**Kick-off: steering servo for small radio-controlled cars**

Our customer, a large maker of radio-controlled cars, needs a small steering servo for its car range and as a spare part. It will take 100,000 a year and reopens the price every year. Aim for a works cost of US$2.80, with room to fall by 3% a year.

**Performance**
- 0.196 N m peak at the output, at 5 V and no more than 3.5 W
- 60° in 0.15 s, unloaded
- ±45° commanded, moving the steering link at least 16 mm
- 13 N peak pull on the link at mid-travel, and 3 N through a ten-minute run
- Output free play under 3°
- 17 g without cable

**Knocks**
Wheels hit kerbs. The steering must hold its alignment up to 9 N on the link. Beyond that it must yield by at least 25° either way, pass no more than 0.3 N m into the drive, and come home by itself.

**The car**
- The bay opening is 28.1 × 13.2 mm, with a 6 mm wide cable slot down one end, 21 mm of depth below the mounting face and 27 mm of height above it.
- Two fixings stand 34.4 mm apart. Each needs a 4.4 mm hole with a 2.3 mm slot open outward.
- The output axis is upright, 7 mm from the bay's middle toward the cable end.
- At mid-travel the steering arm points sideways, 19° toward the cable end. The link leads off toward that end too.
- The servo's ball centre sits 6.3 mm above the mounting face.
- The car's own ball is 4.5 mm, 33 mm away, with its stud crosswise to the servo's. We supply the link, and it must snap on and come off undamaged.
- The car's wheel stops keep the arm within 45° of mid-travel.

**Electrical**
The receiver holds the motor bridge and the position loop, and cuts back a long stall. It has a five-way, 1.5 mm pitch ZH header: two lines for the motor, three for a 5 kΩ position divider.

**Environment**
Dry tracks with dust. No immersion.

Processes and suppliers are open.

The designer's answer:

Heights count from the case's base. x runs from the cable end to the motor end, from the middle of the case.

**What the car asks of the arm**

1. **Arm radius: 13 mm.** A 16 mm stroke over ±45° needs at least 16 / (2 sin 45°) = 11.3 mm. A 13 N pull from 0.196 N m allows at most 15.1 mm. At 13 mm the stroke is 18.4 mm.

2. **Load cases.** Stall gives 0.199 / 0.013 = 15.3 N at the ball. A knock comes back through the same ball.

**Fitting motor and sensor into a 13 mm wide bay**

3. **The motor stands upright beside the potentiometer.** Laid flat and end to end, the can with its shaft and tags (17.9 mm), the 9 mm potentiometer and two 1.05 mm walls take 29.0 mm. That is over the bay's length, and the drive would also need a crown gear. Upright, the can takes 12 mm of length and its flats 10 mm of about 10.5 mm between the drafted walls, so it fills the width.

4. **Three case mouldings.** A deck in the middle case carries the motor and potentiometer below and the gears above. A one-piece tub would need a separate deck. The seams lie at 6.3 and 18.9 mm. The mounting ears belong to the lid, which also holds the output's upper bearing, so most of the link's pull goes straight into the car.

**Getting 202:1 above a small motor**

5. **Ratio.** The motor gives 1.5 mN m at stall and 15,000 rpm. Four meshes at about 90% each give 1.5 × 202 × 0.9⁴ = 199 mN m. The speed is 15,000 / 202 = 74 rpm, or 60° in 0.135 s.

6. **A third gear axis over the motor.** The wheels could alternate between the output axis and one middle pin. At that 7.14 mm spacing, with wheels held to about 5.1 mm pitch radius, each mesh gives only 2.5:1, and the total is 5.67 × 2.5³ = 89:1. A bridge over the motor pinion therefore carries a second pin, 6.455 mm from the middle one. The train becomes 51:9, 34:9, 34:9 and 25:10.

7. **Gear materials follow the tooth force.** At stall the meshes carry about 1.7, 5, 17 and 39 N.
   - First gear: acetal, estimated at up to 45 MPa at the root.
   - Second gear: glass-filled PBT, at about 80 MPa, which is too much for acetal.
   - Third and output gears: zinc. The last mesh sees 39 / (2.55 × 0.4) = 38 MPa, times about 3 for tooth form and notch, or 115 MPa.

   An all-metal train would cost more and add mass where the load doesn't ask for it.

8. **Pins held at both ends.** The middle pin carries 17 and 39 N side by side, about 56 N. Hardened pins of 1.5 and 1.0 mm are pressed into the deck and bridge and socketed in the lid. The lid's small dome gives the middle pin a socket deeper than the ceiling alone allows.

**Carrying the output**

9. **The ball hangs between the bearings.** The arm cranks down, so the ball sits at 25.2 mm. The upper bearing is centred near 28.7 mm and the lower near 17.4 mm. The link's pull is shared between them instead of overhanging. The ball stud is aluminium, because brass would add 0.08 cm³ × 5.8 g/cm³ = 0.5 g. The hardest blow, 0.46 N m at the output, puts 35 N on the ball at mid-travel and about 50 N at 45°. The thread first holds the stud 5.3 mm from the ball's centre, so without the flange's help even 35 N would put about 280 MPa on the 1.9 mm undercut, and the alloy yields at about 275 MPa. The flange must therefore sit tight on the arm: bearing at its edge, it leaves the undercut mainly a pull of 50 × 4.2 / 2.7 = 78 N, or 27 MPa. That is to be tested.

10. **Plain bearings.** The upper one is a brass bush. At stall, link and tooth force together put about 43 N on 4.8 × 2.4 mm, or 3.7 MPa; a blow that turns the gears back gives 8.7 MPa. A ball bearing would run well too, but the price aim rules it out. The output's 3.1 mm stem runs directly in the deck, which keeps side load off the potentiometer.

11. **End stops.** A fin on the output meets two blocks on the deck at ±55°, outside the commanded ±45°.

**Yielding to a kerb**

12. **A sprung saver in the horn.** With a rigid arm, a knock must turn the gears back against the powered motor: 1.5 mN m × 202 / 0.9⁴ = 0.46 N m. That raises the last mesh to about 115 × 0.46 / 0.199 = 266 MPa, close to what cast zinc bears. Instead the arm sits on two V lobes of a hub, held down by a coil spring. It climbs 1.15 mm in 30°.

13. **Spring.** The wire is 1.0 mm on a 5.4 mm mean diameter with 3 working coils: 81,500 / (8 × 5.4³ × 3) = 21.6 N/mm. Pressed 1.6 mm when fitted, it gives 35 N; at the stop, 59 N. The wire then sees about 1,050 MPa, so there is little more to be had at this size.

14. **Release torque.** On a 31° slope at 3.66 mm radius with friction of 0.2, the cam gives 35 × 3.66 × tan 42.3° = 116 N mm. The spring's seat adds about 19. Friction on the arm's guide should bring it to about 0.15 N m, and to 0.26 N m at the stop. The saver runs dry, because grease would lower the release and hold dust.

**Link and cable**

15. **Link.** It is one nylon moulding with crossed eyes. Each 4.35 mm throat stretches 3.4% over a 4.5 mm ball.

16. **Cable.** Five 0.8 mm cores leave below the output. A tongue on the bottom cover squeezes them to 0.64 mm in the case's notch. The motor's two cores run along the floor, between the potentiometer's rests.

**Making**

- Middle case, gear lid, bottom cover: moulded ABS, 0.5° draft, no side slides.
- First gear: moulded acetal. Second gear: moulded PBT-GF30. Each has three gates in wells, off the running faces.
- Third and output gears: die-cast zinc; the third gear's bore is drilled and sized.
- Output bush: turned brass. Ball stud: turned 6061-T6 aluminium, hard anodised.
- Saver hub and steering link: moulded PA6. Saver arm: moulded acetal, tapped for the stud.
- Saver spring: coiled and ground. Washer: stamped steel.
- Bought: motor with pinion, potentiometer, capacitor, pins, sleeve, screws, ribbon, and plug with contacts.

The running fits of gears and output are 0.02 to 0.04 mm, closer than ordinary moulding and casting hold. Core pins must be corrected on first samples.

**Assembly**

1. Press both pins into the middle case.
2. Solder the capacitor to the motor. Glue motor and potentiometer in from below and solder the cores.
3. Lay the ribbon in its notch and push on the cover.
4. Drop in the first, second and third gears from above, with grease.
5. Centre the potentiometer and fit the output gear.
6. Press the bush into the lid, fit the lid and drive four screws from below.
7. Fit hub, sleeve, arm with its stud, spring, washer and centre screw.
8. Test, then pack with the loose link.

For service, the centre screw frees the arm, the hub pulls off its spline and four screws free the lid; the gears then lift out. Motor and potentiometer are glued, so their failure means a new servo.

**Check against the brief**

| Target | Verdict |
|---|---|
| 0.196 N m | 0.199 by calculation; thin margin, to be tested |
| 5 V, 3.5 W | 5 V × 0.7 A = 3.5 W at stall, without margin; to be tested |
| 60° in 0.15 s | 0.135 s by calculation; to be tested |
| ±45°, 16 mm stroke | met: 18.4 mm |
| 13 N peak pull | 15.3 N by calculation, with the saver partly open; to be tested |
| 3 N for ten minutes | estimated 0.05 N m, or 3.8 N; to be tested for heat |
| Free play under 3° | estimated 2°; to be tested |
| 17 g | missed: estimated 17.5 g without cable; a brass ball stud would make it 18 g. Before release, thinner case walls must give the other 0.5 g and offset the slip clutch named below, to be worked out against stiffness |
| Hold 9 N | 0.135 / 0.013 = 10.4 N at a friction of 0.2, less if grease gets in; to be tested |
| Yield 25° | 30° by the cam; to be tested |
| At most 0.3 N m into the drive | missed if a blow goes past 30°: up to 0.46 N m; estimated 0.26 N m until then |
| Come home | estimated 0.026 N m, only after the blow has passed; to be tested |
| Bay and fixings | met: 27.9 × 13.0 mm body in 28.1 × 13.2 mm, 4.4 mm holes with open 2.3 mm slots, 34.4 mm apart; 4 mm ribbon in the 6 mm cable slot |
| Depth and height | met: 18.9 of 21 mm below, 24.2 of 27 mm above |
| Output axis, arm angle, ball height, link length | met: 7 mm, 19°, 6.3 mm and 33 mm |
| Link snaps on and off | to be tested; estimated 70 N |
| Five-way header, 5 kΩ | met: five-way ZH plug at 1.5 mm, two cores to the motor and three to a 5 kΩ potentiometer |
| Dust | closed case without seals; to be tested |
| US$2.80 | not costed; served by plastic early gears, a plain bush and slide-free case tools. A costing at 100,000 a year must show both this price and the 3% yearly fall |

**Trade-offs I accept.** Near stall the saver opens by about 14°, because a stiffer spring won't fit. A blow past 30° still turns the gears back with up to 0.46 N m, which dents the hub's lobes and loads the last three gears close to their limits; that is to be tested. This one I don't accept for release: the output gear needs a slip clutch between its shaft and a wheel that can mesh all round, holding the stall's 0.2 N m and giving way below 0.3 N m; room, grip in grease, wear, mass and price are to be worked out. The model still has the thicker case walls and an output gear without a slip clutch. The link's eye passes the case's corner with only about 0.15 mm, and the ball clears the case only because the car's wheel stops limit the arm. The eye's gap I don't accept either: moulding tolerance and play could use it up, so the case's corner must be rounded further, by an amount to be worked out.

design.py (build123d, millimetres) builds the pieces and their assembly, and ends with product, the parts list, where each made piece names the folder of its shop programs. Its other words: bodies: what moves as one, the first standing still; joins: how the copies of a body hold; joints: a tree, each at 0 in the pose drawn; stops: copies that meet at the end of a range; couples: gears, screws, belts and cables; followers: pushed along until they touch; springs: their two ends; cables: drawn only; order: each copy with the way it comes from, and how far; show: about six seconds of the product at work; beside: lies by the product; part_of: the larger machine; yearly: how many are made in a year; spec: the ratings, loads, sizes and flows of such a product; turn: leaves its place by turning; drives: what moves each axis; tools: tool points with their payload. Part 1 of 2:

FILE: design.py
"""Five-wire 17 g steering servo with a sprung saver horn and its loose steering link."""

import math
from collections import namedtuple

from build123d import *


# ---- Case. Heights count from the base; x runs from the cable end to the motor end.
CASE_L, CASE_W, CASE_H, CORNER_R = 27.9, 13.0, 29.7, 0.9
LOWER_SEAM, UPPER_SEAM, SEAM_BREAK = 6.3, 18.9, 0.08
WALL, DRAFT, FIT, INSIDE_R, RUN_IN = 1.05, 0.5, 0.05, 0.3, 0.2  # RUN_IN: how far a rib or post runs into its wall
EAR_SPAN, EAR_T, EAR_PITCH, EAR_HOLE, EAR_SLOT = 40.2, 1.55, 34.4, 4.4, 2.3
TOWER_TOP, TOWER_END, TOWER_CHAMFER, BOSS_D = 29.15, 0.25, 0.7, 8.0
SHOULDER, SLOPE_START, SLOPE_LOW, EDGE_R, BLEND_R = 26.15, 4.6, 24.15, 0.2, 0.12
PAD_END, PAD_W, PAD_FOOT_END, PAD_FOOT_W = 12.25, 11.6, 13.15, 12.5
PAD_TOP, PAD_RIM, PAD_RECESS = 26.3, 0.3, 0.25
DIMPLE_X, DIMPLE_D, DIMPLE_DEPTH, PIP_D = 8.4, 2.4, 0.3, 0.7
DOME_D, DOME_R, COLLAR_D, COLLAR_H = 2.4, 0.5, 8.0, 0.15
RELIEF_X, RELIEF_Y, RELIEF_H, RELIEF_R, RELIEF_DRAFT = 10.6, 3.0, 0.85, 1.2, 15
SCREW_X, SCREW_Y, SCREW_D, SCREW_L, SCREW_HEAD_D, SCREW_HEAD_H = 12.2, 4.75, 1.4, 22.0, 2.4, 0.8
SCREW_PITCH, SCREW_THREAD_L, SCREW_CLEAR, SCREW_PILOT, PILOT_DEPTH, TOWER_PILOT_DEPTH = 0.45, 6.0, 1.5, 1.1, 4.5, 8.5
POST_D, LID_POST_D, WHEEL_ROOM_D = 3.5, 3.0, 11.2
DECK_UNDER, DECK_TOP, THRUST_H, END_PLAY = 17.4, 18.4, 0.1, 0.1
LIP_T, LIP_H, LIP_IN, LIP_OUT, END_LIP_W, COVER_LIP_H = 1.05, 1.8, 5.2, 10.2, 5.4, 0.8  # the lips are a push fit without play
LEAD_IN, FINE_LEAD_IN = 0.3, 0.15  # the fine one where the wall has no room for more
BRIDGE_UNDER, BRIDGE_TOP, BRIDGE_D, BRIDGE_NOSE_D, BRIDGE_CLEAR = 19.6, 20.95, 6.0, 2.4, 0.1
RIB_T, RIB_END, MOTOR_RIB_PITCH, POT_RIB_PITCH, POT_REST_W = 1.05, 9.5, 4.4, 2.6, 1.9
RIB_CRUSH, MOTOR_PRESS, KEY_GRIP = 0.04, 0.02, 0.015  # motor and potentiometer are gripped while their glue sets
POT_TOP, POT_BOSS_D, LEDGE_T, LEDGE_HOLE, MOTOR_SPARE = 13.4, 5.3, 0.9, 2.0, 0.35  # the spare room takes a long can
EXIT_Z, WIRE_D = 7.4, 0.8
EXIT_W, EXIT_H = 5 * WIRE_D + 4 * FIT, 0.8 * WIRE_D  # the slot squeezes the ribbon by a fifth

# ---- Gear train, 202:1, greased, from the motor to the output. The second and third stage share their centres.
# At stall the meshes carry 1.7, 5, 17 and 39 N, and the notched roots 45 MPa in acetal, 80 in filled PBT and 115 in zinc.
# The contact ratios are 1.24 to 1.41, and 1.16 or more with all play taken up; the output has 2 degrees of free play.
Gear = namedtuple("Gear", "teeth shift addendum thinning")  # all but the teeth in modules
Stage = namedtuple("Stage", "module pressure_angle pinion wheel")
STAGES = [
    Stage(0.2, 20, Gear(9, 0.6, 0.95, -0.1), Gear(51, -0.35, 1.25, 0.2)),
    Stage(0.3, 25, Gear(9, 0.5, 1.05, -0.3), Gear(34, -0.55, 1.0, 0.35)),
    Stage(0.3, 25, Gear(9, 0.35, 1.0, -0.1), Gear(34, -0.4, 1.05, 0.15)),
    Stage(0.4, 25, Gear(10, 0.45, 0.85, 0.1), Gear(25, -0.15, 1.2, -0.1)),
]
CENTRE_PLAY = 0.02
TIP_CLEARANCE, ROOT_ROUND = 0.2, 0.3  # in modules; the centres' play adds to the clearance
CENTRES = [s.module * ((s.pinion.teeth + s.wheel.teeth) / 2 + s.pinion.shift + s.wheel.shift) + CENTRE_PLAY for s in STAGES]
RATIOS = [s.wheel.teeth / s.pinion.teeth for s in STAGES]
OUTPUT_X = -7.0
MIDDLE_X = OUTPUT_X + CENTRES[3]
MOTOR_X, SECOND_X = MIDDLE_X + CENTRES[0], MIDDLE_X + CENTRES[1]
PINION_Z, PINION_B, PINION_BORE = 18.2, 1.25, 0.98
FIRST_Z, FIRST_B, FIRST_H, FIRST_HUB_D, FIRST_HUB_H, FIRST_RECESS_D, FIRST_RECESS = 18.55, 0.9, 3.7, 4.6, 2.25, 3.3, 0.6
SECOND_Z, SECOND_B, SECOND_H = 21.0, 1.1, 3.5
THIRD_Z, THIRD_B, THIRD_H = 22.3, 2.2, 4.9
RIM_UNDER_ROOT, WEB_T, THIRD_HUB_D, CAST_DRAFT, CORING_DRAFT = 0.8, 1.0, 3.2, 1.0, 5.0
GATES, GATE_RING_D, GATE_WELL_D, GATE_WELL, GATE_D = 3, 6.0, 1.5, 0.25, 0.6  # the stubs of the gates stand in wells, off the running faces
MIDDLE_PIN_D, MIDDLE_PIN_L, MIDDLE_PIN_Z = 1.5, 11.8, DECK_UNDER
SECOND_PIN_D, SECOND_PIN_L, SECOND_PIN_Z = 1.0, 5.5, 20.0
PIN_PRESS, SOCKET_SPARE, SOCKET_WALL = 0.015, 0.15, 0.7  # the pins are tight in the deck and without play in the lid
PIN_PLAY, SIZED_PLAY = 0.03, 0.02  # in the moulded gears, and in the sized bore of the zinc one

# ---- Output gear and its bush. The bush's knurl is drawn smooth
BUSH_D, BUSH_TOP = 5.8, 30.0
BUSH_Z, BUSH_FLANGE_D, BUSH_PRESS, JOURNAL_D, JOURNAL_PLAY = 27.3, 6.8, 0.05, 4.8, 0.04
STEM_Z, STEM_D, OUTPUT_WHEEL_Z, OUTPUT_B = 16.4, 3.1, 24.65, 2.55  # the stem is the second journal and runs in the deck
FIN_Z, FIN_REACH, FIN_T, STOP_ANGLE, STOP_IN, STOP_OUT, STOP_T = 18.6, 4.4, 1.1, 55, 2.2, 4.8, 2.2
SPLINE_D, SPLINE_ROOT_D, SPLINE_TEETH, SPLINE_TOP, SPLINE_PRESS = 4.7, 4.2, 21, 32.35, 0.02
SPLINE_LAND, HORN_PILOT, HORN_PILOT_DEPTH = 0.24, 1.8, 5.2  # the land is a share of the pitch
GATE_PAD_W, GATE_PAD_H = 1.5, 0.7  # among the teeth at the back, which never come into mesh

# ---- Saver: acetal on nylon, running dry on two plain V lobes. Its pieces are drawn with the arm along +x.
# The spring presses with 35 N, and 59 N at the stop. The arm lifts at 0.15 N m, passes the stall torque at 14 degrees,
# and takes more with every degree, up to 0.26 N m at its stop: a blocked wheel stalls the motor before that.
# In the car the link leads from the ball toward the cable end, and the wheels' own stops keep the arm within 45 degrees
HORN_ANGLE, HORN_TRAVEL = -109, 45  # mid-travel, and the lock to each side
HUB_Z, HUB_D, HUB_EDGE = 30.15, 8.0, 0.2
MARK_ANGLE, MARK_Z, MARK_D, MARK_DEPTH = 60, 31.8, 0.9, 0.06
CAM_LOW = 33.15
LOBE_ANGLE, LOBE_BORE, CREST_CUT, LAND_GAP = 65, 6.64, 0.12, 0.1  # each flank's angle round the axis; the arm sits on the flanks alone
SAVER_TRAVEL, SAVER_LIFT = 30, 1.15  # then the arm's guide meets the washer
SLEEVE_D, SLEEVE_BORE, SLEEVE_PLAY, GUIDE_D = 2.77, 2.16, 0.05, 4.3  # the sleeve is 12 gauge tube
CUP_D, CUP_BORE, CUP_TOP = 8.7, 6.7, 39.3
SPRING_SEAT, SPRING_GRIND = 34.75, 0.24  # the cup's floor is thick, as it hangs between the hub's lobes and carries spring and guide
SPRING_D, SPRING_WIRE, SPRING_TURNED = 6.4, 1.0, 210
SPRING_COILS, SPRING_FREE = 3, 8.2
WASHER_Z, WASHER_D, WASHER_HOLE, WASHER_T = 41.35, 8.0, 2.2, 0.5
HORN_HEAD_D, HORN_HEAD_H = 4.0, 1.2
HORN_SCREW_D, HORN_SCREW_L, HORN_SCREW_PITCH = 2.0, 14.0, 0.4
ARM_R, ARM_W, ARM_TOP, ARM_UNDER, ARM_BOSS_Z, ARM_EDGE_R = 13.0, 6.2, 33.25, 30.4, 29.4, 0.35
LEG_BACK, LEG_FRONT, LEG_KNEE, HEEL_R, LEG_PLAY = 3.4, 6.2, 36.4, 1.5, 0.1
ROOT_TOP, ROOT_X, GUSSET_T, GUSSET_L, GUSSET_H = 38.2, 4.4, 0.75, 1.4, 1.2
SCOOP_X, SCOOP_Z = 4.6, 37.1
CORING_W, CORING_FROM, CORING_TO, CORING_DEPTH = 3.6, 6.2, 9.2, 1.2

# ---- Ball stud, measured from the face that bears under the arm
BALL_D, BALL_DROP, NECK_D, NECK_R, FLANGE_D, FLANGE_T = 4.5, 4.2, 2.8, 0.5, 5.4, 0.5
STUD_D, STUD_PITCH, STUD_L, TIP_D, TIP_H = 2.5, 0.45, 4.3, 1.9, 0.55
UNDERCUT_D, UNDERCUT_W = 1.9, 1.1  # leaves 2.7 mm of thread in the arm, which strips at 600 N
KEY_AF, KEY_DEPTH, KEY_DRILL_DEPTH, BALL_FLAT_D = 1.55, 1.5, 2.1, 2.1  # socket for a 1.5 mm hex key

# ---- Steering link
LINK_L, EYE_D, EYE_T, EYE_EDGE_R, EYE_MOUTH = 33.0, 7.5, 3.4, 0.8, 4.4
EYE_SOCKET_D, EYE_THROAT = BALL_D + FIT, 4.35  # the 4.5 mm ball snaps through an unbroken lip
EYE_NECK_L, EYE_NECK_W, EYE_BLEND_R = 6.0, 3.8, 3.0
EYE_COLLAR_AT, EYE_COLLAR_D, EYE_COLLAR_L, EYE_COLLAR_TAPER = 6.3, 4.1, 2.6, 10
SHANK_AF, SHANK_D, SHANK_END_D, SHANK_TAPER_L, SHANK_TAPER_R = 4.0, 4.5, 3.5, 5.0, 26.0
LINK_AT, LINK_HEADING = (-3, 19), 115

# ---- Bought units
MOTOR_D, MOTOR_AF, MOTOR_L, MOTOR_BOSS_D, MOTOR_BOSS_H, MOTOR_SHAFT_D, MOTOR_SHAFT_L = 12.0, 10.0, 15.0, 4.0, 0.6, 1.0, 2.05  # N20 can
ARMATURE_D, ARMATURE_L, ARMATURE_AT, AIR_GAP, COMMUTATOR_D, COMMUTATOR_L = 7.2, 9.0, -1.5, 0.2, 2.4, 2.5
TAG_Y, TAG_W, TAG_T, TAG_L, MOTOR_CORE_Y = 3.4, 1.6, 0.2, 0.85, 3.7
POT_W, POT_R, POT_H, POT_BUSH_D, POT_BUSH_H, POT_NOTCH = 9.0, 3.0, 4.5, 3.2, 1.9, 0.9
POT_SHAFT_D, POT_FLAT, POT_KEY_L = 1.5, 1.15, 3.2
POT_PIN_Y, POT_PIN_PITCH, POT_PIN_W, POT_PIN_T, POT_PIN_L = 2.4, 2.0, 0.9, 0.3, 1.8
CAP_D, CAP_T, CAP_LEAD_D, CAP_LEAD_Y = 3.2, 1.5, 0.5, 2.8  # the leads are sleeved, and the disc lies against the can in a dab of glue
PLUG_PITCH, PLUG_W, PLUG_BODY_W, PLUG_L, PLUG_T, PLUG_FLANGE_L = 1.5, 9.0, 8.5, 5.8, 3.4, 1.2  # JST ZH, five ways
LANCE_FROM, LANCE_TO, LANCE_SLIT, LANCE_WINDOW, PLUG_CORNER_R, PLUG_EDGE_R = 2.1, 4.2, 0.3, 0.5, 0.4, 0.2
CONTACT_W, CONTACT_H, CONTACT_FROM, CONTACT_TO, PIN_ENTRY = 1.1, 2.2, 0.8, 5.0, 0.7
PLUG_AT = Location((37.8, -27.3, 4.0), (3.6, 9.6, -20))

# ---- Worked out from the sizes above
TOWER_CEILING, PAD_CEILING = TOWER_TOP - WALL, PAD_TOP - PAD_RECESS - WALL
MOTOR_BACK = DECK_UNDER - MOTOR_L
TAG_Z = MOTOR_BACK - TAG_L / 2
CAP_X = MOTOR_X - (MOTOR_D + CAP_T) / 2
POT_UNDER = POT_TOP - POT_H
SPRING_FITTED, SLEEVE_L, GUIDE_TOP = WASHER_Z - SPRING_SEAT, WASHER_Z - SPLINE_TOP, WASHER_Z - SAVER_LIFT
CAM_RISE = SAVER_LIFT / SAVER_TRAVEL  # mm a degree
CAM_CREST = CAM_LOW + LOBE_ANGLE * CAM_RISE
BALL_END = -BALL_DROP - math.sqrt(BALL_D**2 - BALL_FLAT_D**2) / 2
SCREW_SPOTS = [(sx * SCREW_X, sy * SCREW_Y) for sx in (-1, 1) for sy in (-1, 1)]
PILOTS = [(x, y, TOWER_PILOT_DEPTH if x < 0 else PILOT_DEPTH) for x, y in SCREW_SPOTS]
CONTACT_SPOTS = [k * PLUG_PITCH for k in range(-2, 3)]
FROM_BASE = (Align.CENTER, Align.CENTER, Align.MIN)
FROM_TOP = (Align.CENTER, Align.CENTER, Align.MAX)
FROM_LEFT = (Align.MIN, Align.CENTER)
FROM_RIGHT = (Align.MAX, Align.CENTER)


def up_from(z, x=0):
    return Plane((x, 0, z), x_dir=(1, 0, 0), z_dir=(0, 0, 1))


def down_from(z, x=0):
    return Plane((x, 0, z), x_dir=(1, 0, 0), z_dir=(0, 0, -1))


def lean(height):
    """How far a drafted wall moves over this height."""
    return height * math.tan(math.radians(DRAFT))


def polar(radius, degrees):
    return radius * math.cos(math.radians(degrees)), radius * math.sin(math.radians(degrees))


def drafted(outline, start, end, angle=DRAFT):
    """The outline, extruded from one height to another and narrowing on its way."""
    plane = Plane.XY.offset(start)
    with BuildPart() as prism:
        with BuildSketch(plane):
            add(outline)
        extrude(amount=end - start)
        draft(prism.faces().filter_by(Plane.XY, reverse=True), plane, math.copysign(angle, end - start))
    return prism.part


def pocket(outline, mouth, floor):
    """A drafted hollow with a rounded floor."""
    with BuildPart() as hollow:
        add(drafted(outline, mouth, floor))
        fillet(hollow.faces().sort_by(Axis.Z, reverse=floor < mouth)[-1].edges(), INSIDE_R)
    return hollow.part


def case_outline(inset=0.0):
    with BuildSketch() as outline:
        RectangleRounded(CASE_L - 2 * inset, CASE_W - 2 * inset, max(CORNER_R - inset, INSIDE_R))
    return outline.sketch


def corner_posts(d):
    """The four screw posts, each run out into its two walls."""
    with BuildSketch() as posts:
        with GridLocations(2 * SCREW_X + d, 2 * SCREW_Y + d, 2, 2):
            RectangleRounded(2 * d, 2 * d, d / 2)
    return posts.sketch


def motor_room_outline(inset):
    """Inside of middle case and cover, between posts that cradle the motor's can."""
    with BuildSketch() as room:
        Rectangle(CASE_L, CASE_W)
        add(corner_posts(POST_D), mode=Mode.SUBTRACT)
        with Locations((MOTOR_X, 0)):
            Circle(MOTOR_D / 2 + FIT + lean(DECK_UNDER - LOWER_SEAM))
        add(case_outline(inset), mode=Mode.INTERSECT)
    return room.sketch


def gear_room_outline(inset):
    """Inside of the lid, with the side walls eased round the wheels."""
    with BuildSketch() as room:
        add(case_outline(inset))
        with Locations(*[(x, 0) for x in (OUTPUT_X, MIDDLE_X, SECOND_X)]):
            Circle(WHEEL_ROOM_D / 2 + WALL - inset)
    return room.sketch


def root_radius(stage, gear, mate):
    return stage.module * (gear.teeth / 2 + gear.shift - mate.addendum - TIP_CLEARANCE)


def tip_radius(stage, gear):
    return stage.module * (gear.teeth / 2 + gear.shift + gear.addendum)


def tooth_outline(stage, gear, mate, phase):
    """Involute spur teeth with round roots, one of them centred on the angle phase."""
    alpha, step = math.radians(stage.pressure_angle), 360 / gear.teeth
    pitch_r, root_r = stage.module * gear.teeth / 2, root_radius(stage, gear, mate)
    base_r, foot_r, tip_r = pitch_r * math.cos(alpha), root_r + ROOT_ROUND * stage.module, tip_radius(stage, gear)
    at_base = (math.pi / 2 + 2 * gear.shift * math.tan(alpha) - gear.thinning) / gear.teeth + math.tan(alpha) - alpha

    def half_angle(r):
        roll = math.acos(min(base_r / r, 1))
        return math.degrees(at_base - math.tan(roll) + roll)

    flank = [foot_r + share * (tip_r - foot_r) for share in (0, 0.15, 0.35, 0.65, 1)]
    rising, falling = [polar(r, -half_angle(r)) for r in flank], [polar(r, half_angle(r)) for r in flank[::-1]]
    with BuildLine() as tooth:
        Spline(*rising)
        Line(rising[-1], falling[0])
        Spline(*falling)
        ThreePointArc(falling[-1], polar(root_r, step / 2), polar(foot_r, step - half_angle(foot_r)))
    with BuildSketch() as outline:
        make_face([edge.rotate(Axis.Z, phase + k * step) for k in range(gear.teeth) for edge in tooth.edges()])
    return outline.sketch


def pinion_outline(stage, toward):
    """A tooth points toward the wheel."""
    return tooth_outline(stage, stage.pinion, stage.wheel, toward)


def wheel_outline(stage, toward):
    """A gap points toward the pinion."""
    return tooth_outline(stage, stage.wheel, stage.pinion, toward + 180 / stage.wheel.teeth)


def rim_bore(stage):
    """Radius to which a wide wheel is cored out under its teeth."""
    return root_radius(stage, stage.wheel, stage.pinion) - RIM_UNDER_ROOT


def spline_outline(play=0.0):
    """Serration of the output shaft; a tooth points along +x."""
    step = 360 / SPLINE_TEETH
    corners = [(d, middle + side * SPLINE_LAND / 2) for d, middle in ((SPLINE_D, 0), (SPLINE_ROOT_D, 0.5)) for side in (-1, 1)]
    with BuildSketch() as outline:
        Polygon(*[polar(d / 2 + play, step * (k + part)) for k in range(SPLINE_TEETH) for d, part in corners], align=None)
    return outline.sketch


def keyed_outline(play=0.0, grip=0.0):
    """The potentiometer's shaft with its flat, or the socket that grips it."""
    with BuildSketch() as outline:
        Circle(POT_SHAFT_D / 2 + play)
        with Locations((POT_FLAT - POT_SHAFT_D / 2 - grip, 0)):
            Rectangle(POT_SHAFT_D, POT_SHAFT_D, align=FROM_LEFT, mode=Mode.SUBTRACT)
    return outline.sketch


def below_cam(land, bore):
    """All that lies under the saver's cam face: a flat land, and outside the bore two V lobes along the arm.
    Their flanks are helical, so that hub and arm bear face to face at every angle."""
    foot = land - RUN_IN
    height = CAM_CREST + RUN_IN - foot
    with BuildPart(mode=Mode.PRIVATE) as ramp:
        with BuildLine() as path:
            Helix(360 * CAM_RISE, height, bore / 2, center=(0, 0, foot))
        with BuildSketch(Plane.XZ), Locations((GUIDE_D / 2, foot)):
            Rectangle(CUP_D / 2, height + WALL, align=(Align.MIN, Align.MAX))
        sweep(path=path.line, is_frenet=True)
    with BuildPart(mode=Mode.PRIVATE) as flank:
        add(ramp.part, rotation=(0, 0, (foot - CAM_CREST) / CAM_RISE))
        split(bisect_by=Plane.XZ)
    with BuildPart() as cam:
        with PolarLocations(0, 2):
            add(flank.part)
        mirror(about=Plane.XZ)
        with Locations((0, 0, SHOULDER)):
            Cylinder(bore / 2, WASHER_Z - SHOULDER, align=FROM_BASE, mode=Mode.SUBTRACT)
            Box(2 * CUP_D, 2 * CUP_D, land - SHOULDER, align=FROM_BASE)
    return cam.part


def tower_outline():
    """Plan of the lid's high part: the output gear's tower and the round boss beside it."""
    with BuildSketch() as outline:
        with Locations((-CASE_L / 2, 0)):
            RectangleRounded(TOWER_END + CASE_L / 2, CASE_W, CORNER_R, align=FROM_LEFT)
        with Locations((MIDDLE_X, 0)):
            Circle(BOSS_D / 2)
        fillet(outline.vertices().filter_by(lambda v: abs(math.hypot(v.X - MIDDLE_X, v.Y) - BOSS_D / 2) < 0.01 and abs(v.Y) > 1), EDGE_R)
    return outline.sketch


def lid_room(wall=WALL):
    """The gear room under a wall of this thickness, without posts and sockets."""
    ceiling = PAD_TOP - PAD_RECESS - wall
    with BuildPart() as room:
        add(pocket(case_outline(wall), UPPER_SEAM, TOWER_TOP - wall))
        add(drafted(gear_room_outline(wall), UPPER_SEAM, TOWER_TOP - wall - INSIDE_R))
        with BuildSketch(up_from(ceiling)):
            with Locations((TOWER_END - wall, 0)):
                Rectangle(CASE_L, CASE_W, align=FROM_LEFT)
            with Locations((MIDDLE_X, 0)):
                Circle(BOSS_D / 2 - wall, mode=Mode.SUBTRACT)
        extrude(amount=TOWER_TOP - ceiling, taper=-DRAFT, mode=Mode.SUBTRACT)
        with BuildSketch(Plane.XZ):
            Polygon((PAD_END - wall, ceiling), (PAD_FOOT_END - wall, SLOPE_LOW - wall), (CASE_L / 2, SLOPE_LOW - wall), (CASE_L / 2, ceiling), align=None)
        extrude(amount=CASE_W, both=True, mode=Mode.SUBTRACT)
    return room.part


def make_gear_lid():
    with BuildPart() as lid:
        # Tower, and the body that falls away toward the motor end
        add(drafted(tower_outline(), UPPER_SEAM, TOWER_TOP))
        chamfer(lid.edges().group_by(Axis.Z)[-1], TOWER_CHAMFER)
        with BuildPart() as body:
            add(drafted(case_outline(), UPPER_SEAM, SHOULDER))
            with BuildSketch(Plane.XZ):
                Polygon((SLOPE_START, SHOULDER), (CASE_L / 2, SLOPE_LOW), (CASE_L / 2, SHOULDER), align=None)
            extrude(amount=CASE_W, both=True, mode=Mode.SUBTRACT)
            fillet([edge for edge in body.edges() if edge.center().Z > SLOPE_LOW - 0.1 and abs(edge.center().X - SLOPE_START) > 0.1], EDGE_R)
        fillet([edge for level in lid.edges().filter_by(Plane.XY).group_by(Axis.Z)[-2:] for edge in level], EDGE_R)
        # Pad over the second gear, with its recess and the gate's dimple
        with BuildPart() as pad:
            for z, end, width in ((SLOPE_LOW, PAD_FOOT_END, PAD_FOOT_W), (PAD_TOP, PAD_END, PAD_W)):
                with BuildSketch(up_from(z, SLOPE_START - PAD_RIM)) as plan:
                    Rectangle(end - SLOPE_START + PAD_RIM, width, align=FROM_LEFT)
                    fillet(plan.vertices(), 2 * EDGE_R)
            loft()
            fillet(pad.edges().group_by(Axis.Z)[-1], BLEND_R)
        with BuildSketch(down_from(PAD_TOP, SLOPE_START)):
            RectangleRounded(PAD_END - PAD_RIM - SLOPE_START, PAD_W - 2 * PAD_RIM, EDGE_R, align=FROM_LEFT)
        extrude(amount=PAD_RECESS, mode=Mode.SUBTRACT)
        with Locations((DIMPLE_X, 0, PAD_TOP - PAD_RECESS)):
            Cone(DIMPLE_D / 4, DIMPLE_D / 2, DIMPLE_DEPTH, align=FROM_TOP, mode=Mode.SUBTRACT)
        with Locations((DIMPLE_X, 0, PAD_TOP - PAD_RECESS - DIMPLE_DEPTH)):
            Cone(PIP_D / 2, PIP_D / 3, DIMPLE_DEPTH, align=FROM_BASE)
        # Collar round the output, dome over the middle pin
        with Locations((OUTPUT_X, 0, TOWER_TOP)):
            Cylinder(COLLAR_D / 2, COLLAR_H, align=FROM_BASE)
        with Locations((MIDDLE_X, 0, TOWER_TOP)):
            Cylinder(DOME_D / 2, CASE_H - TOWER_TOP, align=FROM_BASE)
        fillet(lid.edges().group_by(Axis.Z)[-1], DOME_R)
        # Slotted ears
        with BuildSketch(mode=Mode.PRIVATE) as ears:
            RectangleRounded(EAR_SPAN, CASE_W, CORNER_R)
        with BuildPart() as flange:
            add(drafted(ears.sketch, UPPER_SEAM, UPPER_SEAM + EAR_T))
            fillet(flange.edges().group_by(Axis.Z)[-1], EDGE_R)
        with BuildSketch(up_from(UPPER_SEAM)):
            with PolarLocations(EAR_PITCH / 2, 2):
                Circle(EAR_HOLE / 2)
                Rectangle(EAR_HOLE, EAR_SLOT, align=FROM_LEFT)
        extrude(amount=EAR_T, mode=Mode.SUBTRACT)
        fillet(lid.edges().filter_by(GeomType.CIRCLE).filter_by(lambda e: abs(e.radius - EAR_HOLE / 2) < 0.01).group_by(Axis.Z)[-1], BLEND_R)
        # Gear room and screw posts
        add(lid_room(), mode=Mode.SUBTRACT)
        with BuildPart():
            with BuildSketch(down_from(TOWER_CEILING)):
                add(corner_posts(LID_POST_D))
            extrude(amount=TOWER_CEILING - UPPER_SEAM, taper=DRAFT)
            add(lid_room(WALL - RUN_IN), mode=Mode.INTERSECT)
        for x, y, depth in PILOTS:
            with Locations((x, y, UPPER_SEAM)):
                Cylinder(SCREW_PILOT / 2, depth, align=FROM_BASE, mode=Mode.SUBTRACT)
                Cone(SCREW_CLEAR / 2, SCREW_PILOT / 2, SCREW_PITCH, align=FROM_BASE, mode=Mode.SUBTRACT)
        # Sockets for the gear pins and seat for the bush
        for x, pin_d, pin_top, gear_top, ceiling in (
            (MIDDLE_X, MIDDLE_PIN_D, MIDDLE_PIN_Z + MIDDLE_PIN_L, THIRD_Z + THIRD_H, TOWER_CEILING),
            (SECOND_X, SECOND_PIN_D, SECOND_PIN_Z + SECOND_PIN_L, SECOND_Z + SECOND_H, PAD_CEILING),
        ):
            mouth = gear_top + END_PLAY
            with Locations((x, 0, mouth)):
                Cone(pin_d / 2 + SOCKET_WALL, pin_d / 2 + SOCKET_WALL + INSIDE_R, ceiling - mouth, align=FROM_BASE)
                Cylinder(pin_d / 2, pin_top + SOCKET_SPARE - mouth, align=FROM_BASE, mode=Mode.SUBTRACT)
                Cone(pin_d / 2 + FINE_LEAD_IN, pin_d / 2, FINE_LEAD_IN, align=FROM_BASE, mode=Mode.SUBTRACT)
        with Locations((OUTPUT_X, 0, TOWER_CEILING)):
            Cylinder((BUSH_D - BUSH_PRESS) / 2, WALL + COLLAR_H, align=FROM_BASE, mode=Mode.SUBTRACT)
            Cone(BUSH_D / 2 + FINE_LEAD_IN, BUSH_D / 2 - FIT, FINE_LEAD_IN + FIT, align=FROM_BASE, mode=Mode.SUBTRACT)
    return lid.part


def make_middle_case():
    height = UPPER_SEAM - LOWER_SEAM
    inner_x, inner_y = CASE_L / 2 - WALL, CASE_W / 2 - WALL
    with BuildPart() as case:
        with BuildSketch(down_from(UPPER_SEAM)):
            add(case_outline())
        extrude(amount=height, taper=DRAFT)
        chamfer(case.edges().group_by(Axis.Z)[0] + case.edges().group_by(Axis.Z)[-1], SEAM_BREAK)
        # Room for motor and potentiometer
        add(pocket(motor_room_outline(WALL + lean(height)), LOWER_SEAM, DECK_UNDER), mode=Mode.SUBTRACT)
        # Cross wall, crush ribs for motor and potentiometer, and the key for the potentiometer's notch
        wall_reach, rib_t, motor_flat = inner_y + RUN_IN, RIB_T + 2 * lean(DECK_UNDER - RIB_END), MOTOR_AF / 2 - RIB_CRUSH
        cross_wall, key_x = MOTOR_X - MOTOR_D / 2 - FIT, OUTPUT_X + POT_W / 2 - POT_NOTCH + FIT
        with BuildSketch(down_from(DECK_UNDER)):
            with Locations((cross_wall, 0)):
                Rectangle(rib_t, 2 * wall_reach, align=FROM_RIGHT)
                Rectangle(cross_wall - key_x, RIB_T + 2 * lean(DECK_UNDER - POT_UNDER), align=FROM_RIGHT)
            with Locations((MOTOR_X, 0)), GridLocations(MOTOR_RIB_PITCH, wall_reach + motor_flat, 2, 2):
                Rectangle(rib_t, wall_reach - motor_flat)
            with Locations((OUTPUT_X, 0)), GridLocations(POT_RIB_PITCH, 2 * (inner_y - RUN_IN), 2, 2):
                Circle(inner_y - RUN_IN - POT_W / 2 + RIB_CRUSH + lean(DECK_UNDER - POT_TOP))
        extrude(amount=DECK_UNDER - RIB_END, taper=DRAFT)
        # Sunken gear deck, with lips that locate the lid and two blocks that stop the output
        with BuildSketch(up_from(DECK_TOP)):
            add(case_outline(WALL))
            add(corner_posts(POST_D), mode=Mode.SUBTRACT)
        extrude(amount=UPPER_SEAM - DECK_TOP, mode=Mode.SUBTRACT)
        with BuildSketch(up_from(DECK_TOP)):
            with GridLocations(LIP_IN + LIP_OUT, 2 * inner_y - LIP_T, 2, 2):
                Rectangle(LIP_OUT - LIP_IN, LIP_T)
            with GridLocations(2 * inner_x - LIP_T, 0, 2, 1):
                Rectangle(LIP_T, END_LIP_W)
        extrude(amount=UPPER_SEAM + LIP_H - DECK_TOP)
        chamfer(case.edges().group_by(Axis.Z)[-1], LEAD_IN)
        with BuildSketch(up_from(DECK_TOP)):
            with Locations(Location((OUTPUT_X, 0), 180 - STOP_ANGLE)), Locations((STOP_IN, -FIN_T / 2)):
                Rectangle(STOP_OUT - STOP_IN, STOP_T, align=(Align.MIN, Align.MAX))
            mirror(about=Plane.XZ)
            add(case_outline(WALL + LIP_T / 2), mode=Mode.INTERSECT)
        extrude(amount=UPPER_SEAM + LIP_H - LEAD_IN - DECK_TOP)
        # Bridge that carries the second pin over the motor pinion; the first wheel drops in past it
        with BuildPart():
            with Locations((MOTOR_X, 0, DECK_TOP)):
                Cylinder(BRIDGE_D / 2, BRIDGE_TOP - THRUST_H - DECK_TOP, align=FROM_BASE)
            with Locations((SECOND_X, 0, BRIDGE_TOP)):
                Cylinder(BRIDGE_NOSE_D / 2, THRUST_H, align=FROM_TOP)
            with Locations((MIDDLE_X, 0, DECK_TOP)):
                Cylinder(tip_radius(STAGES[0], STAGES[0].wheel) + BRIDGE_CLEAR, BRIDGE_TOP - DECK_TOP, align=FROM_BASE, mode=Mode.SUBTRACT)
        with Locations((MOTOR_X, 0, DECK_UNDER)):
            Cylinder((MOTOR_BOSS_D - MOTOR_PRESS) / 2, BRIDGE_UNDER - DECK_UNDER, align=FROM_BASE, mode=Mode.SUBTRACT)
            Cone(MOTOR_BOSS_D / 2 + FINE_LEAD_IN, MOTOR_BOSS_D / 2 - FIT, FINE_LEAD_IN + FIT, align=FROM_BASE, mode=Mode.SUBTRACT)
        # Seats of the two gear pins
        first_seat = FIRST_Z + FIRST_RECESS - END_PLAY / 2
        with Locations((MIDDLE_X, 0, DECK_TOP)):
            Cylinder(MIDDLE_PIN_D / 2 + SOCKET_WALL, first_seat - DECK_TOP, align=FROM_BASE)
        for x, pin_d, floor, mouth in ((MIDDLE_X, MIDDLE_PIN_D, MIDDLE_PIN_Z, first_seat), (SECOND_X, SECOND_PIN_D, SECOND_PIN_Z, BRIDGE_TOP)):
            with Locations((x, 0, mouth)):
                Cylinder((pin_d - PIN_PRESS) / 2, mouth - floor, align=FROM_TOP, mode=Mode.SUBTRACT)
                Cone((pin_d - PIN_PRESS) / 2, pin_d / 2 + FINE_LEAD_IN, FINE_LEAD_IN, align=FROM_TOP, mode=Mode.SUBTRACT)
        # Bearing of the output's stem; a ledge takes its thrust, and the potentiometer's bush is centred under it
        ledge, bearing_r, seat_r = STEM_Z - END_PLAY / 2, (STEM_D + JOURNAL_PLAY) / 2, (POT_BUSH_D + JOURNAL_PLAY) / 2
        with BuildSketch(down_from(DECK_UNDER, OUTPUT_X)):
            Circle(POT_BOSS_D / 2)
        extrude(amount=DECK_UNDER - POT_TOP, taper=DRAFT)
        with Locations((OUTPUT_X, 0, DECK_TOP)):
            Cylinder(bearing_r, DECK_TOP - ledge, align=FROM_TOP, mode=Mode.SUBTRACT)
            Cone(bearing_r, bearing_r + LEAD_IN, LEAD_IN, align=FROM_TOP, mode=Mode.SUBTRACT)
        with Locations((OUTPUT_X, 0, POT_TOP)):
            Cylinder(LEDGE_HOLE / 2, ledge - POT_TOP, align=FROM_BASE, mode=Mode.SUBTRACT)
            Cylinder(seat_r, ledge - LEDGE_T - POT_TOP, align=FROM_BASE, mode=Mode.SUBTRACT)
            Cone(seat_r + LEAD_IN, seat_r, LEAD_IN, align=FROM_BASE, mode=Mode.SUBTRACT)
        # Screw passages and the ribbon's notch
        with Locations(*[(x, y, LOWER_SEAM + height / 2) for x, y in SCREW_SPOTS]):
            Cone(SCREW_CLEAR / 2, SCREW_CLEAR / 2 + lean(height / 2), height / 2, align=FROM_BASE, mode=Mode.SUBTRACT)
            Cone(SCREW_CLEAR / 2 + lean(height / 2), SCREW_CLEAR / 2, height / 2, align=FROM_TOP, mode=Mode.SUBTRACT)
        with Locations((-CASE_L / 2, 0, LOWER_SEAM)):
            Box(4 * WALL, EXIT_W, EXIT_Z + EXIT_H / 2 - LOWER_SEAM, align=FROM_BASE, mode=Mode.SUBTRACT)
        fillet(case.edges().filter_by(Axis.Y).filter_by_position(Axis.Z, EXIT_Z, EXIT_Z + EXIT_H), EDGE_R)
    return case.part


def make_bottom_cover():
    inset = lean(UPPER_SEAM - LOWER_SEAM)
    inner_y, seat_h = CASE_W / 2 - inset - WALL, MOTOR_BACK - MOTOR_BOSS_H - MOTOR_SPARE - WALL
    with BuildPart() as cover:
        with BuildSketch(down_from(LOWER_SEAM)):
            add(case_outline(inset))
        extrude(amount=LOWER_SEAM, taper=DRAFT)
        fillet(cover.edges().group_by(Axis.Z)[0], EDGE_R)
        add(pocket(motor_room_outline(inset + WALL), LOWER_SEAM, WALL), mode=Mode.SUBTRACT)
        # Corner reliefs for the screw heads, with the floor raised over them
        with BuildSketch(up_from(WALL)):
            with GridLocations(2 * (RELIEF_X + POST_D), 2 * (RELIEF_Y + POST_D), 2, 2):
                RectangleRounded(2 * (POST_D + WALL + RUN_IN), 2 * (POST_D + WALL + RUN_IN), RELIEF_R + WALL)
            add(case_outline(inset + WALL / 2), mode=Mode.INTERSECT)
        extrude(amount=RELIEF_H)
        with BuildSketch(down_from(RELIEF_H)):
            with GridLocations(2 * (RELIEF_X + POST_D), 2 * (RELIEF_Y + POST_D), 2, 2):
                RectangleRounded(2 * POST_D, 2 * POST_D, RELIEF_R)
        extrude(amount=RELIEF_H, taper=-RELIEF_DRAFT, mode=Mode.SUBTRACT)
        with Locations(*SCREW_SPOTS):
            Cylinder(SCREW_CLEAR / 2, LOWER_SEAM, align=FROM_BASE, mode=Mode.SUBTRACT)
        # Lips that locate it in the middle case
        with BuildSketch(up_from(WALL, OUTPUT_X)), GridLocations(0, 2 * (inner_y + FIT) - LIP_T, 1, 2):
            Rectangle(LIP_OUT - LIP_IN, LIP_T + RUN_IN + 2 * FIT)
        extrude(amount=LOWER_SEAM - WALL, taper=DRAFT)
        with BuildSketch(up_from(LOWER_SEAM, OUTPUT_X)), GridLocations(0, 2 * inner_y - LIP_T, 1, 2):
            Rectangle(LIP_OUT - LIP_IN - 4 * FIT, LIP_T)
        extrude(amount=COVER_LIP_H)
        chamfer(cover.edges().group_by(Axis.Z)[-1], LEAD_IN)
        # Tongue that grips the ribbon
        with Locations((inset - CASE_L / 2 + WALL / 2, 0, LOWER_SEAM)):
            Box(WALL, EXIT_W - 2 * FIT, EXIT_Z - EXIT_H / 2 - LOWER_SEAM, align=FROM_BASE)
        fillet(cover.edges().filter_by(Axis.Y).filter_by_position(Axis.X, -CASE_L, WALL + RUN_IN - CASE_L / 2).group_by(Axis.Z)[-1], EDGE_R)
        # Rests that back the potentiometer at both sides and leave the middle to the cores; backstop under the motor
        with BuildSketch(up_from(WALL, OUTPUT_X)), GridLocations(0, 2 * (inner_y - LEAD_IN) - POT_REST_W, 1, 2):
            Rectangle(RIB_T + 2 * lean(POT_UNDER), POT_REST_W)
        extrude(amount=POT_UNDER - END_PLAY - WALL, taper=DRAFT)
        chamfer(cover.edges().group_by(Axis.Z)[-1], FINE_LEAD_IN)
        with Locations((MOTOR_X, 0, WALL)):
            Cylinder(MOTOR_BOSS_D / 2, seat_h, align=FROM_BASE)
            Cylinder(MOTOR_SHAFT_D, seat_h, align=FROM_BASE, mode=Mode.SUBTRACT)
    return cover.part


def compound_gear(wheel, wheel_toward, wheel_b, pinion, pinion_toward, height):
    """A wheel with the next stage's pinion on it."""
    with BuildPart() as gear:
        extrude(wheel_outline(wheel, wheel_toward), wheel_b)
        with BuildSketch(up_from(wheel_b)):
            add(pinion_outline(pinion, pinion_toward))
        extrude(amount=height - wheel_b)
    return gear.part


def pin_bore(bore_d, mouth, top):
    """A gear's running bore, with a lead-in where it drops onto its pin."""
    with BuildPart() as bore:
        with Locations((0, 0, mouth)):
            Cylinder(bore_d / 2, top - mouth, align=FROM_BASE)
            Cone(bore_d / 2 + FINE_LEAD_IN, bore_d / 2, FINE_LEAD_IN, align=FROM_BASE)
    return bore.part


def gate_wells():
    """Wells in a plastic wheel's underside, each round the longest stub that its gate may leave."""
    with BuildPart() as wells:
        with PolarLocations(GATE_RING_D / 2, GATES):
            Cone(GATE_WELL_D / 2, GATE_WELL_D / 2 - GATE_WELL / 2, GATE_WELL, align=FROM_BASE)
            Cylinder(GATE_D / 2, GATE_WELL, align=FROM_BASE, mode=Mode.SUBTRACT)
    return wells.part


def coring(stage, hub_d, underside, depth):
    """The hollow between a cast wheel's hub and rim."""
    slope = depth * math.tan(math.radians(CORING_DRAFT))
    with BuildPart() as hollow:
        with BuildSketch(Plane.XZ) as section:
            Polygon((hub_d / 2 - slope, underside), (rim_bore(stage), underside), (rim_bore(stage) - slope, underside + depth), (hub_d / 2, underside + depth), align=None)
            fillet(section.vertices().group_by(Axis.Y)[-1], 2 * EDGE_R)
        revolve(axis=Axis.Z)
    return hollow.part


def make_first_gear():
    with BuildPart() as gear:
        add(compound_gear(STAGES[0], 0, FIRST_B, STAGES[1], 0, FIRST_H))
        Cylinder(FIRST_HUB_D / 2, FIRST_HUB_H, align=FROM_BASE)
        Cylinder(FIRST_RECESS_D / 2, FIRST_RECESS, align=FROM_BASE, mode=Mode.SUBTRACT)
        add(pin_bore(MIDDLE_PIN_D + PIN_PLAY, FIRST_RECESS, FIRST_H), mode=Mode.SUBTRACT)
        add(gate_wells(), mode=Mode.SUBTRACT)
    return gear.part


def make_second_gear():
    with BuildPart() as gear:
        add(compound_gear(STAGES[1], 180, SECOND_B, STAGES[2], 180, SECOND_H))
        add(pin_bore(SECOND_PIN_D + PIN_PLAY, 0, SECOND_H), mode=Mode.SUBTRACT)
        add(gate_wells(), mode=Mode.SUBTRACT)
    return gear.part


def make_third_gear():
    with BuildPart() as gear:
        add(compound_gear(STAGES[2], 0, THIRD_B, STAGES[3], 180, THIRD_H))
        add(coring(STAGES[2], THIRD_HUB_D, 0, THIRD_B - WEB_T), mode=Mode.SUBTRACT)
        add(pin_bore(MIDDLE_PIN_D + SIZED_PLAY, 0, THIRD_H), mode=Mode.SUBTRACT)
    return gear.part


def make_output_gear():
    """Drawn at mid-travel, at its height in the case."""
    stage, wheel_top = STAGES[3], OUTPUT_WHEEL_Z + OUTPUT_B
    fin_h = wheel_top - WEB_T / 2 - FIN_Z
    taper = fin_h * math.tan(math.radians(CAST_DRAFT))
    with BuildPart() as gear:
        with BuildSketch(up_from(OUTPUT_WHEEL_Z)):
            add(wheel_outline(stage, 0))
        extrude(amount=OUTPUT_B)
        with BuildSketch(up_from(OUTPUT_WHEEL_Z, -tip_radius(stage, stage.wheel))):
            Rectangle(WALL + RIM_UNDER_ROOT / 2, GATE_PAD_W, align=FROM_LEFT)
            with Locations((tip_radius(stage, stage.wheel), 0)):
                Circle(tip_radius(stage, stage.wheel), mode=Mode.INTERSECT)
        extrude(amount=GATE_PAD_H)
        add(coring(stage, STEM_D, OUTPUT_WHEEL_Z, OUTPUT_B - WEB_T), mode=Mode.SUBTRACT)
        # Stem, stop fin and lower journal with the socket for the potentiometer's shaft
        with BuildSketch(down_from(FIN_Z + fin_h)):
            Circle(STEM_D / 2 + taper + FIT)
            Rectangle(FIN_REACH + taper, FIN_T + 2 * taper, align=FROM_RIGHT)
        extrude(amount=fin_h, taper=CAST_DRAFT)
        with Locations((0, 0, STEM_Z)):
            Cylinder(STEM_D / 2, FIN_Z - STEM_Z, align=FROM_BASE)
        chamfer(gear.edges().group_by(Axis.Z)[0], FINE_LEAD_IN)
        with BuildSketch(up_from(STEM_Z)):
            add(keyed_outline(PIN_PLAY / 2, KEY_GRIP))
        extrude(amount=POT_KEY_L + SOCKET_SPARE, mode=Mode.SUBTRACT)
        with Locations((0, 0, STEM_Z)):
            Cone(POT_SHAFT_D / 2 + LEAD_IN, POT_FLAT - POT_SHAFT_D / 2 - FIT, 2 * LEAD_IN, align=FROM_BASE, mode=Mode.SUBTRACT)
        # Upper journal and spline
        with Locations((0, 0, wheel_top)):
            Cylinder(JOURNAL_D / 2, BUSH_TOP - wheel_top, align=FROM_BASE)
        with BuildPart():
            with BuildSketch(up_from(BUSH_TOP)):
                add(spline_outline(), rotation=HORN_ANGLE)
            extrude(amount=SPLINE_TOP - BUSH_TOP)
            with Locations((0, 0, SPLINE_TOP)):
                Cone(SPLINE_ROOT_D / 2 - 2 * FIT + SPLINE_D, SPLINE_ROOT_D / 2 - 2 * FIT, SPLINE_D, align=FROM_TOP, mode=Mode.INTERSECT)
        with Locations((0, 0, SPLINE_TOP)):
            Cone(HORN_PILOT / 2 - lean(HORN_PILOT_DEPTH), HORN_PILOT / 2 + FIT / 2, HORN_PILOT_DEPTH, align=FROM_TOP, mode=Mode.SUBTRACT)
            Cone(HORN_PILOT / 2 - FIT, HORN_SCREW_D / 2 + FIT, HORN_SCREW_PITCH, align=FROM_TOP, mode=Mode.SUBTRACT)
    return gear.part


def make_output_bush():
    length, bore_r = BUSH_TOP - BUSH_Z, (JOURNAL_D + JOURNAL_PLAY) / 2
    with BuildPart() as bush:
        Cylinder(BUSH_FLANGE_D / 2, TOWER_CEILING - BUSH_Z, align=FROM_BASE)
        Cylinder(BUSH_D / 2, length, align=FROM_BASE)
        chamfer(bush.edges().group_by(Axis.Z)[-1], FINE_LEAD_IN)
        Cylinder(bore_r, length, align=FROM_BASE, mode=Mode.SUBTRACT)
        Cone(bore_r + LEAD_IN, bore_r, LEAD_IN, align=FROM_BASE, mode=Mode.SUBTRACT)
    return bush.part

def make_saver_hub():
    height = CAM_CREST - CREST_CUT - HUB_Z
    with BuildPart() as hub:
        with Locations((0, 0, HUB_Z)):
            Cone(HUB_D / 2, HUB_D / 2 - lean(height), height, align=FROM_BASE)
        chamfer(hub.edges().group_by(Axis.Z)[0], HUB_EDGE)
        add(below_cam(CAM_LOW - LAND_GAP, LOBE_BORE), mode=Mode.INTERSECT)
        with BuildSketch(Plane((*polar(HUB_D / 2 - MARK_DEPTH, MARK_ANGLE), MARK_Z), z_dir=(*polar(1, MARK_ANGLE), 0))):
            Circle(MARK_D / 2)
        extrude(amount=WALL, mode=Mode.SUBTRACT)
        # Spline socket, and the hole that centres the sleeve
        with BuildSketch(up_from(HUB_Z)):
            add(spline_outline(-SPLINE_PRESS / 2))
        extrude(amount=SPLINE_TOP - HUB_Z, mode=Mode.SUBTRACT)
        with Locations((0, 0, HUB_Z)):
            Cone(SPLINE_D / 2 + FINE_LEAD_IN, SPLINE_ROOT_D / 2 - FIT, LEAD_IN + FINE_LEAD_IN, align=FROM_BASE, mode=Mode.SUBTRACT)
            Cylinder(SLEEVE_D / 2, height, align=FROM_BASE, mode=Mode.SUBTRACT)
        with Locations((0, 0, CAM_LOW - LAND_GAP)):
            Cone(SLEEVE_D / 2, SLEEVE_D / 2 + FINE_LEAD_IN, FINE_LEAD_IN, align=FROM_TOP, mode=Mode.SUBTRACT)
    return hub.part


def under_arm():
    """All that lies under the arm's heel and plate, beside the stud's boss."""
    back = LEG_BACK - FINE_LEAD_IN
    with BuildPart() as room:
        with BuildSketch(Plane.XZ):
            with BuildLine():
                RadiusArc((back, ARM_UNDER + HEEL_R), (back + HEEL_R, ARM_UNDER), -HEEL_R)
                Polyline((back + HEEL_R, ARM_UNDER), (ARM_R, ARM_UNDER), (ARM_R, SHOULDER), (back, SHOULDER), (back, ARM_UNDER + HEEL_R))
            make_face()
        extrude(amount=CUP_D, both=True)
        with BuildSketch(up_from(ARM_BOSS_Z, ARM_R)):
            Circle(ARM_W / 2 + FIT)
        extrude(amount=ARM_UNDER - ARM_BOSS_Z, mode=Mode.SUBTRACT)
    return room.part


def under_cup():
    """The hub's room: all under the cam face, but for the arm's leg."""
    with BuildPart() as room:
        with BuildSketch(mode=Mode.PRIVATE) as plan:
            Circle(HUB_D / 2 + LEG_PLAY + lean(HUB_Z - SHOULDER))
            with Locations((LEG_BACK, 0)):
                Rectangle(CUP_D, 2 * CUP_D, align=FROM_RIGHT)
        add(drafted(plan.sketch, SHOULDER, ROOT_TOP))
        add(below_cam(CAM_LOW, LOBE_BORE - 2 * FIT), mode=Mode.INTERSECT)
    return room.part


def make_saver_arm():
    tip, between_gussets, cup_h = ARM_R + ARM_W, ARM_W - 2 * GUSSET_T, CUP_TOP - CAM_LOW + LEG_PLAY
    with BuildPart() as arm:
        # Cranked arm
        with BuildSketch(mode=Mode.PRIVATE) as plan, Locations((ARM_R / 2, 0)):
            SlotCenterToCenter(ARM_R, ARM_W)
        add(drafted(plan.sketch, ARM_BOSS_Z, CUP_TOP))
        fillet(arm.edges().group_by(Axis.Z)[0], ARM_EDGE_R)
        with BuildSketch(Plane.XZ) as over:
            Polygon((-ARM_W, ROOT_TOP), (ROOT_X, ROOT_TOP), (LEG_FRONT, LEG_KNEE), (LEG_FRONT + FIT, ARM_TOP + GUSSET_H),
                    (LEG_FRONT + GUSSET_L, ARM_TOP), (tip, ARM_TOP), (tip, WASHER_Z), (-ARM_W, WASHER_Z), align=None)
            fillet(over.vertices().filter_by_position(Axis.X, 0, ARM_R), 2 * ARM_EDGE_R)
        extrude(amount=ARM_W, both=True, mode=Mode.SUBTRACT)
        top = arm.faces().filter_by(lambda f: f.center().Z > ARM_TOP - 0.01 and abs(f.center().Y) < 0.01 and f.normal_at().Z > 0.02)
        fillet([e for e in top.edges() if abs(e.center().Y) > 1 or not 0 < e.center().X < ARM_R], ARM_EDGE_R)
        # Hollows between the two pairs of gussets
        with BuildSketch(Plane.XZ):
            Polygon((LEG_FRONT + FIT, ARM_TOP), (ARM_R, ARM_TOP), (ARM_R, LEG_KNEE), (LEG_FRONT + FIT - lean(LEG_KNEE - ARM_TOP), LEG_KNEE), align=None)
        extrude(amount=between_gussets / 2, both=True, mode=Mode.SUBTRACT)
        with BuildPart(mode=Mode.SUBTRACT):
            with BuildSketch(Plane.XZ):
                Polygon((SCOOP_X, SCOOP_Z), (LEG_FRONT, LEG_KNEE), (LEG_FRONT, CUP_TOP), (SCOOP_X, CUP_TOP), align=None)
            extrude(amount=ARM_W, both=True)
            with BuildSketch(up_from(ARM_TOP, SCOOP_X)):
                RectangleRounded(ARM_W, between_gussets, 2 * ARM_EDGE_R, align=FROM_LEFT)
            extrude(amount=CUP_TOP - ARM_TOP, mode=Mode.INTERSECT)
        # Spring cup
        with Locations((0, 0, CUP_TOP)):
            Cone(CUP_D / 2, CUP_D / 2 - lean(cup_h), cup_h, align=FROM_TOP)
        fillet(arm.edges().group_by(Axis.Z)[-1], ARM_EDGE_R)
        with BuildSketch(down_from(CUP_TOP)):
            Circle(CUP_BORE / 2)
        extrude(amount=CUP_TOP - SPRING_SEAT, taper=DRAFT, mode=Mode.SUBTRACT)
        with Locations((0, 0, CUP_TOP)):
            Cone(CUP_BORE / 2 - FIT, CUP_BORE / 2 + FINE_LEAD_IN, FINE_LEAD_IN + FIT, align=FROM_TOP, mode=Mode.SUBTRACT)
        add(under_cup(), mode=Mode.SUBTRACT)
        add(under_arm(), mode=Mode.SUBTRACT)
        # Guide that rides on the sleeve inside the spring, and keeps the arm square against the link's pull
        bore_r = (SLEEVE_D + SLEEVE_PLAY) / 2
        with BuildSketch(up_from(SPRING_SEAT)):
            Circle(GUIDE_D / 2)
        extrude(amount=GUIDE_TOP - SPRING_SEAT, taper=DRAFT)
        with Locations((0, 0, CAM_LOW)):
            Cylinder(bore_r, GUIDE_TOP - CAM_LOW, align=FROM_BASE, mode=Mode.SUBTRACT)
            Cone(bore_r + FINE_LEAD_IN, bore_r, LEAD_IN, align=FROM_BASE, mode=Mode.SUBTRACT)
        # Coring under the plate
        with BuildSketch(up_from(ARM_UNDER, CORING_FROM)):
            RectangleRounded(CORING_TO - CORING_FROM, CORING_W, 2 * INSIDE_R, align=FROM_LEFT)
        extrude(amount=CORING_DEPTH, mode=Mode.SUBTRACT)
        with Locations((ARM_R, 0, ARM_BOSS_Z)):
            Cylinder(STUD_D / 2, ARM_TOP - ARM_BOSS_Z, align=FROM_BASE, mode=Mode.SUBTRACT)
    return arm.part


def make_saver_spring():
    """Its origin is the end as coiled, before it is ground."""
    with BuildPart() as spring:
        with BuildSketch(up_from(SPRING_GRIND)):
            Circle(SPRING_D / 2)
            Circle(SPRING_D / 2 - SPRING_WIRE, mode=Mode.SUBTRACT)
        extrude(amount=SPRING_FITTED)
    return spring.part


def make_saver_washer():
    with BuildPart() as washer:
        with BuildSketch():
            Circle(WASHER_D / 2)
            Circle(WASHER_HOLE / 2, mode=Mode.SUBTRACT)
        extrude(amount=WASHER_T)
    return washer.part


def make_ball_stud():
    with BuildPart() as stud:
        with BuildSketch(Plane.XZ) as half:
            with Locations((0, -BALL_DROP)):
                Circle(BALL_D / 2)
            Polygon((0, -BALL_DROP), (NECK_D / 2, -BALL_DROP), (NECK_D / 2, -FLANGE_T), (FLANGE_D / 2, -FLANGE_T), (FLANGE_D / 2, 0),
                    (UNDERCUT_D / 2, 0), (UNDERCUT_D / 2, UNDERCUT_W), (STUD_D / 2, UNDERCUT_W), (STUD_D / 2, STUD_L - (STUD_D - TIP_D) / 2),
                    (TIP_D / 2, STUD_L), (0, STUD_L), align=None)
            with BuildLine():
                RadiusArc((TIP_D / 2, STUD_L), (TIP_D / 2 - TIP_H, STUD_L + TIP_H), -TIP_H)
                Polyline((TIP_D / 2 - TIP_H, STUD_L + TIP_H), (0, STUD_L + TIP_H), (0, STUD_L), (TIP_D / 2, STUD_L))
            make_face()
            with Locations((0, BALL_END)):
                Rectangle(FLANGE_D, -2 * BALL_END, align=(Align.MIN, Align.MIN), mode=Mode.INTERSECT)
            fillet([v for v in half.vertices() if abs(v.X - NECK_D / 2) < 0.01], NECK_R)
        revolve(axis=Axis.Z)
        with BuildSketch(up_from(BALL_END)):
            RegularPolygon(KEY_AF / 2, 6, major_radius=False)
        extrude(amount=KEY_DEPTH, mode=Mode.SUBTRACT)
        with Locations((0, 0, BALL_END + KEY_DEPTH)):
            Cylinder(KEY_AF / 2, KEY_DRILL_DEPTH - KEY_DEPTH, align=FROM_BASE, mode=Mode.SUBTRACT)
        with Locations((0, 0, BALL_END + KEY_DRILL_DEPTH)):
            Cone(KEY_AF / 2, 0, 0.3 * KEY_AF, align=FROM_BASE, mode=Mode.SUBTRACT)
    return stud.part


def link_eye():
    """One eye about z, with its neck and collar along +x."""
    lip = math.sqrt(EYE_SOCKET_D**2 - EYE_THROAT**2) / 2 - FIT
    with BuildPart() as eye:
        with BuildSketch() as plan:
            Circle(EYE_D / 2)
            Rectangle(EYE_NECK_L, EYE_NECK_W, align=FROM_LEFT)
            fillet(plan.vertices().filter_by_position(Axis.X, 1, EYE_D / 2), EYE_BLEND_R)
        extrude(amount=EYE_T / 2, both=True)
        fillet([e for e in eye.edges() if abs(e.center().Z) > 1 and e.center().X < EYE_NECK_L - 0.01], EYE_EDGE_R)
        with BuildSketch(Plane.YZ.offset(EYE_COLLAR_AT)):
            Circle(EYE_COLLAR_D / 2)
        extrude(amount=EYE_COLLAR_L, dir=(-1, 0, 0), taper=EYE_COLLAR_TAPER)
        Sphere(EYE_SOCKET_D / 2, mode=Mode.SUBTRACT)
        for side in (up_from(lip), down_from(-lip)):
            with Locations(side):
                Cone(EYE_THROAT / 2, EYE_MOUTH / 2, EYE_T / 2 - lip, align=FROM_BASE, mode=Mode.SUBTRACT)
    return eye.part


def make_steering_link():
    """The first eye lies about z at the origin, the second about y."""
    start, end = EYE_NECK_L, LINK_L - EYE_NECK_L
    with BuildPart() as link:
        with BuildSketch(Plane.YZ.offset(start)):
            RegularPolygon(SHANK_AF / 2, 6, major_radius=False, rotation=30)
        extrude(amount=end - start)
        with BuildSketch():  # the hexagon runs out round toward both collars
            with BuildLine():
                Polyline((start, SHANK_END_D / 2), (start, 0), (end, 0), (end, SHANK_END_D / 2))
                RadiusArc((end, SHANK_END_D / 2), (end - SHANK_TAPER_L, SHANK_D / 2), -SHANK_TAPER_R)
                Line((end - SHANK_TAPER_L, SHANK_D / 2), (start + SHANK_TAPER_L, SHANK_D / 2))
                RadiusArc((start + SHANK_TAPER_L, SHANK_D / 2), (start, SHANK_END_D / 2), -SHANK_TAPER_R)
            make_face()
        revolve(axis=Axis.X, mode=Mode.INTERSECT)
        with Locations(Location(), Location((LINK_L, 0, 0), (90, 0, 180))):
            add(link_eye())
    return link.part


# ---- Bought parts
def make_motor():
    """The can's front face lies at z = 0."""
    with BuildPart() as can:
        with BuildSketch():
            Circle(MOTOR_D / 2)
            Rectangle(MOTOR_D, MOTOR_AF, mode=Mode.INTERSECT)
        extrude(amount=-MOTOR_L)
        chamfer(can.edges().group_by(Axis.Z)[-1], INSIDE_R)
        with Locations((0, 0, -MOTOR_L / 2)):
            Cylinder(MOTOR_BOSS_D / 2, MOTOR_L + 2 * MOTOR_BOSS_H)
        with Locations((0, -TAG_Y, -MOTOR_L), (0, TAG_Y, -MOTOR_L)):
            Box(TAG_T, TAG_W, TAG_L, align=FROM_TOP)
        with Locations((0, 0, -MOTOR_L)):
            Cylinder((MOTOR_SHAFT_D + PIN_PLAY) / 2, 2 * MOTOR_L, align=FROM_BASE, mode=Mode.SUBTRACT)
        with Locations((0, 0, ARMATURE_AT + AIR_GAP)):
            Cylinder(ARMATURE_D / 2 + AIR_GAP, ARMATURE_L + COMMUTATOR_L + 2 * AIR_GAP, align=FROM_TOP, mode=Mode.SUBTRACT)
    return can.part
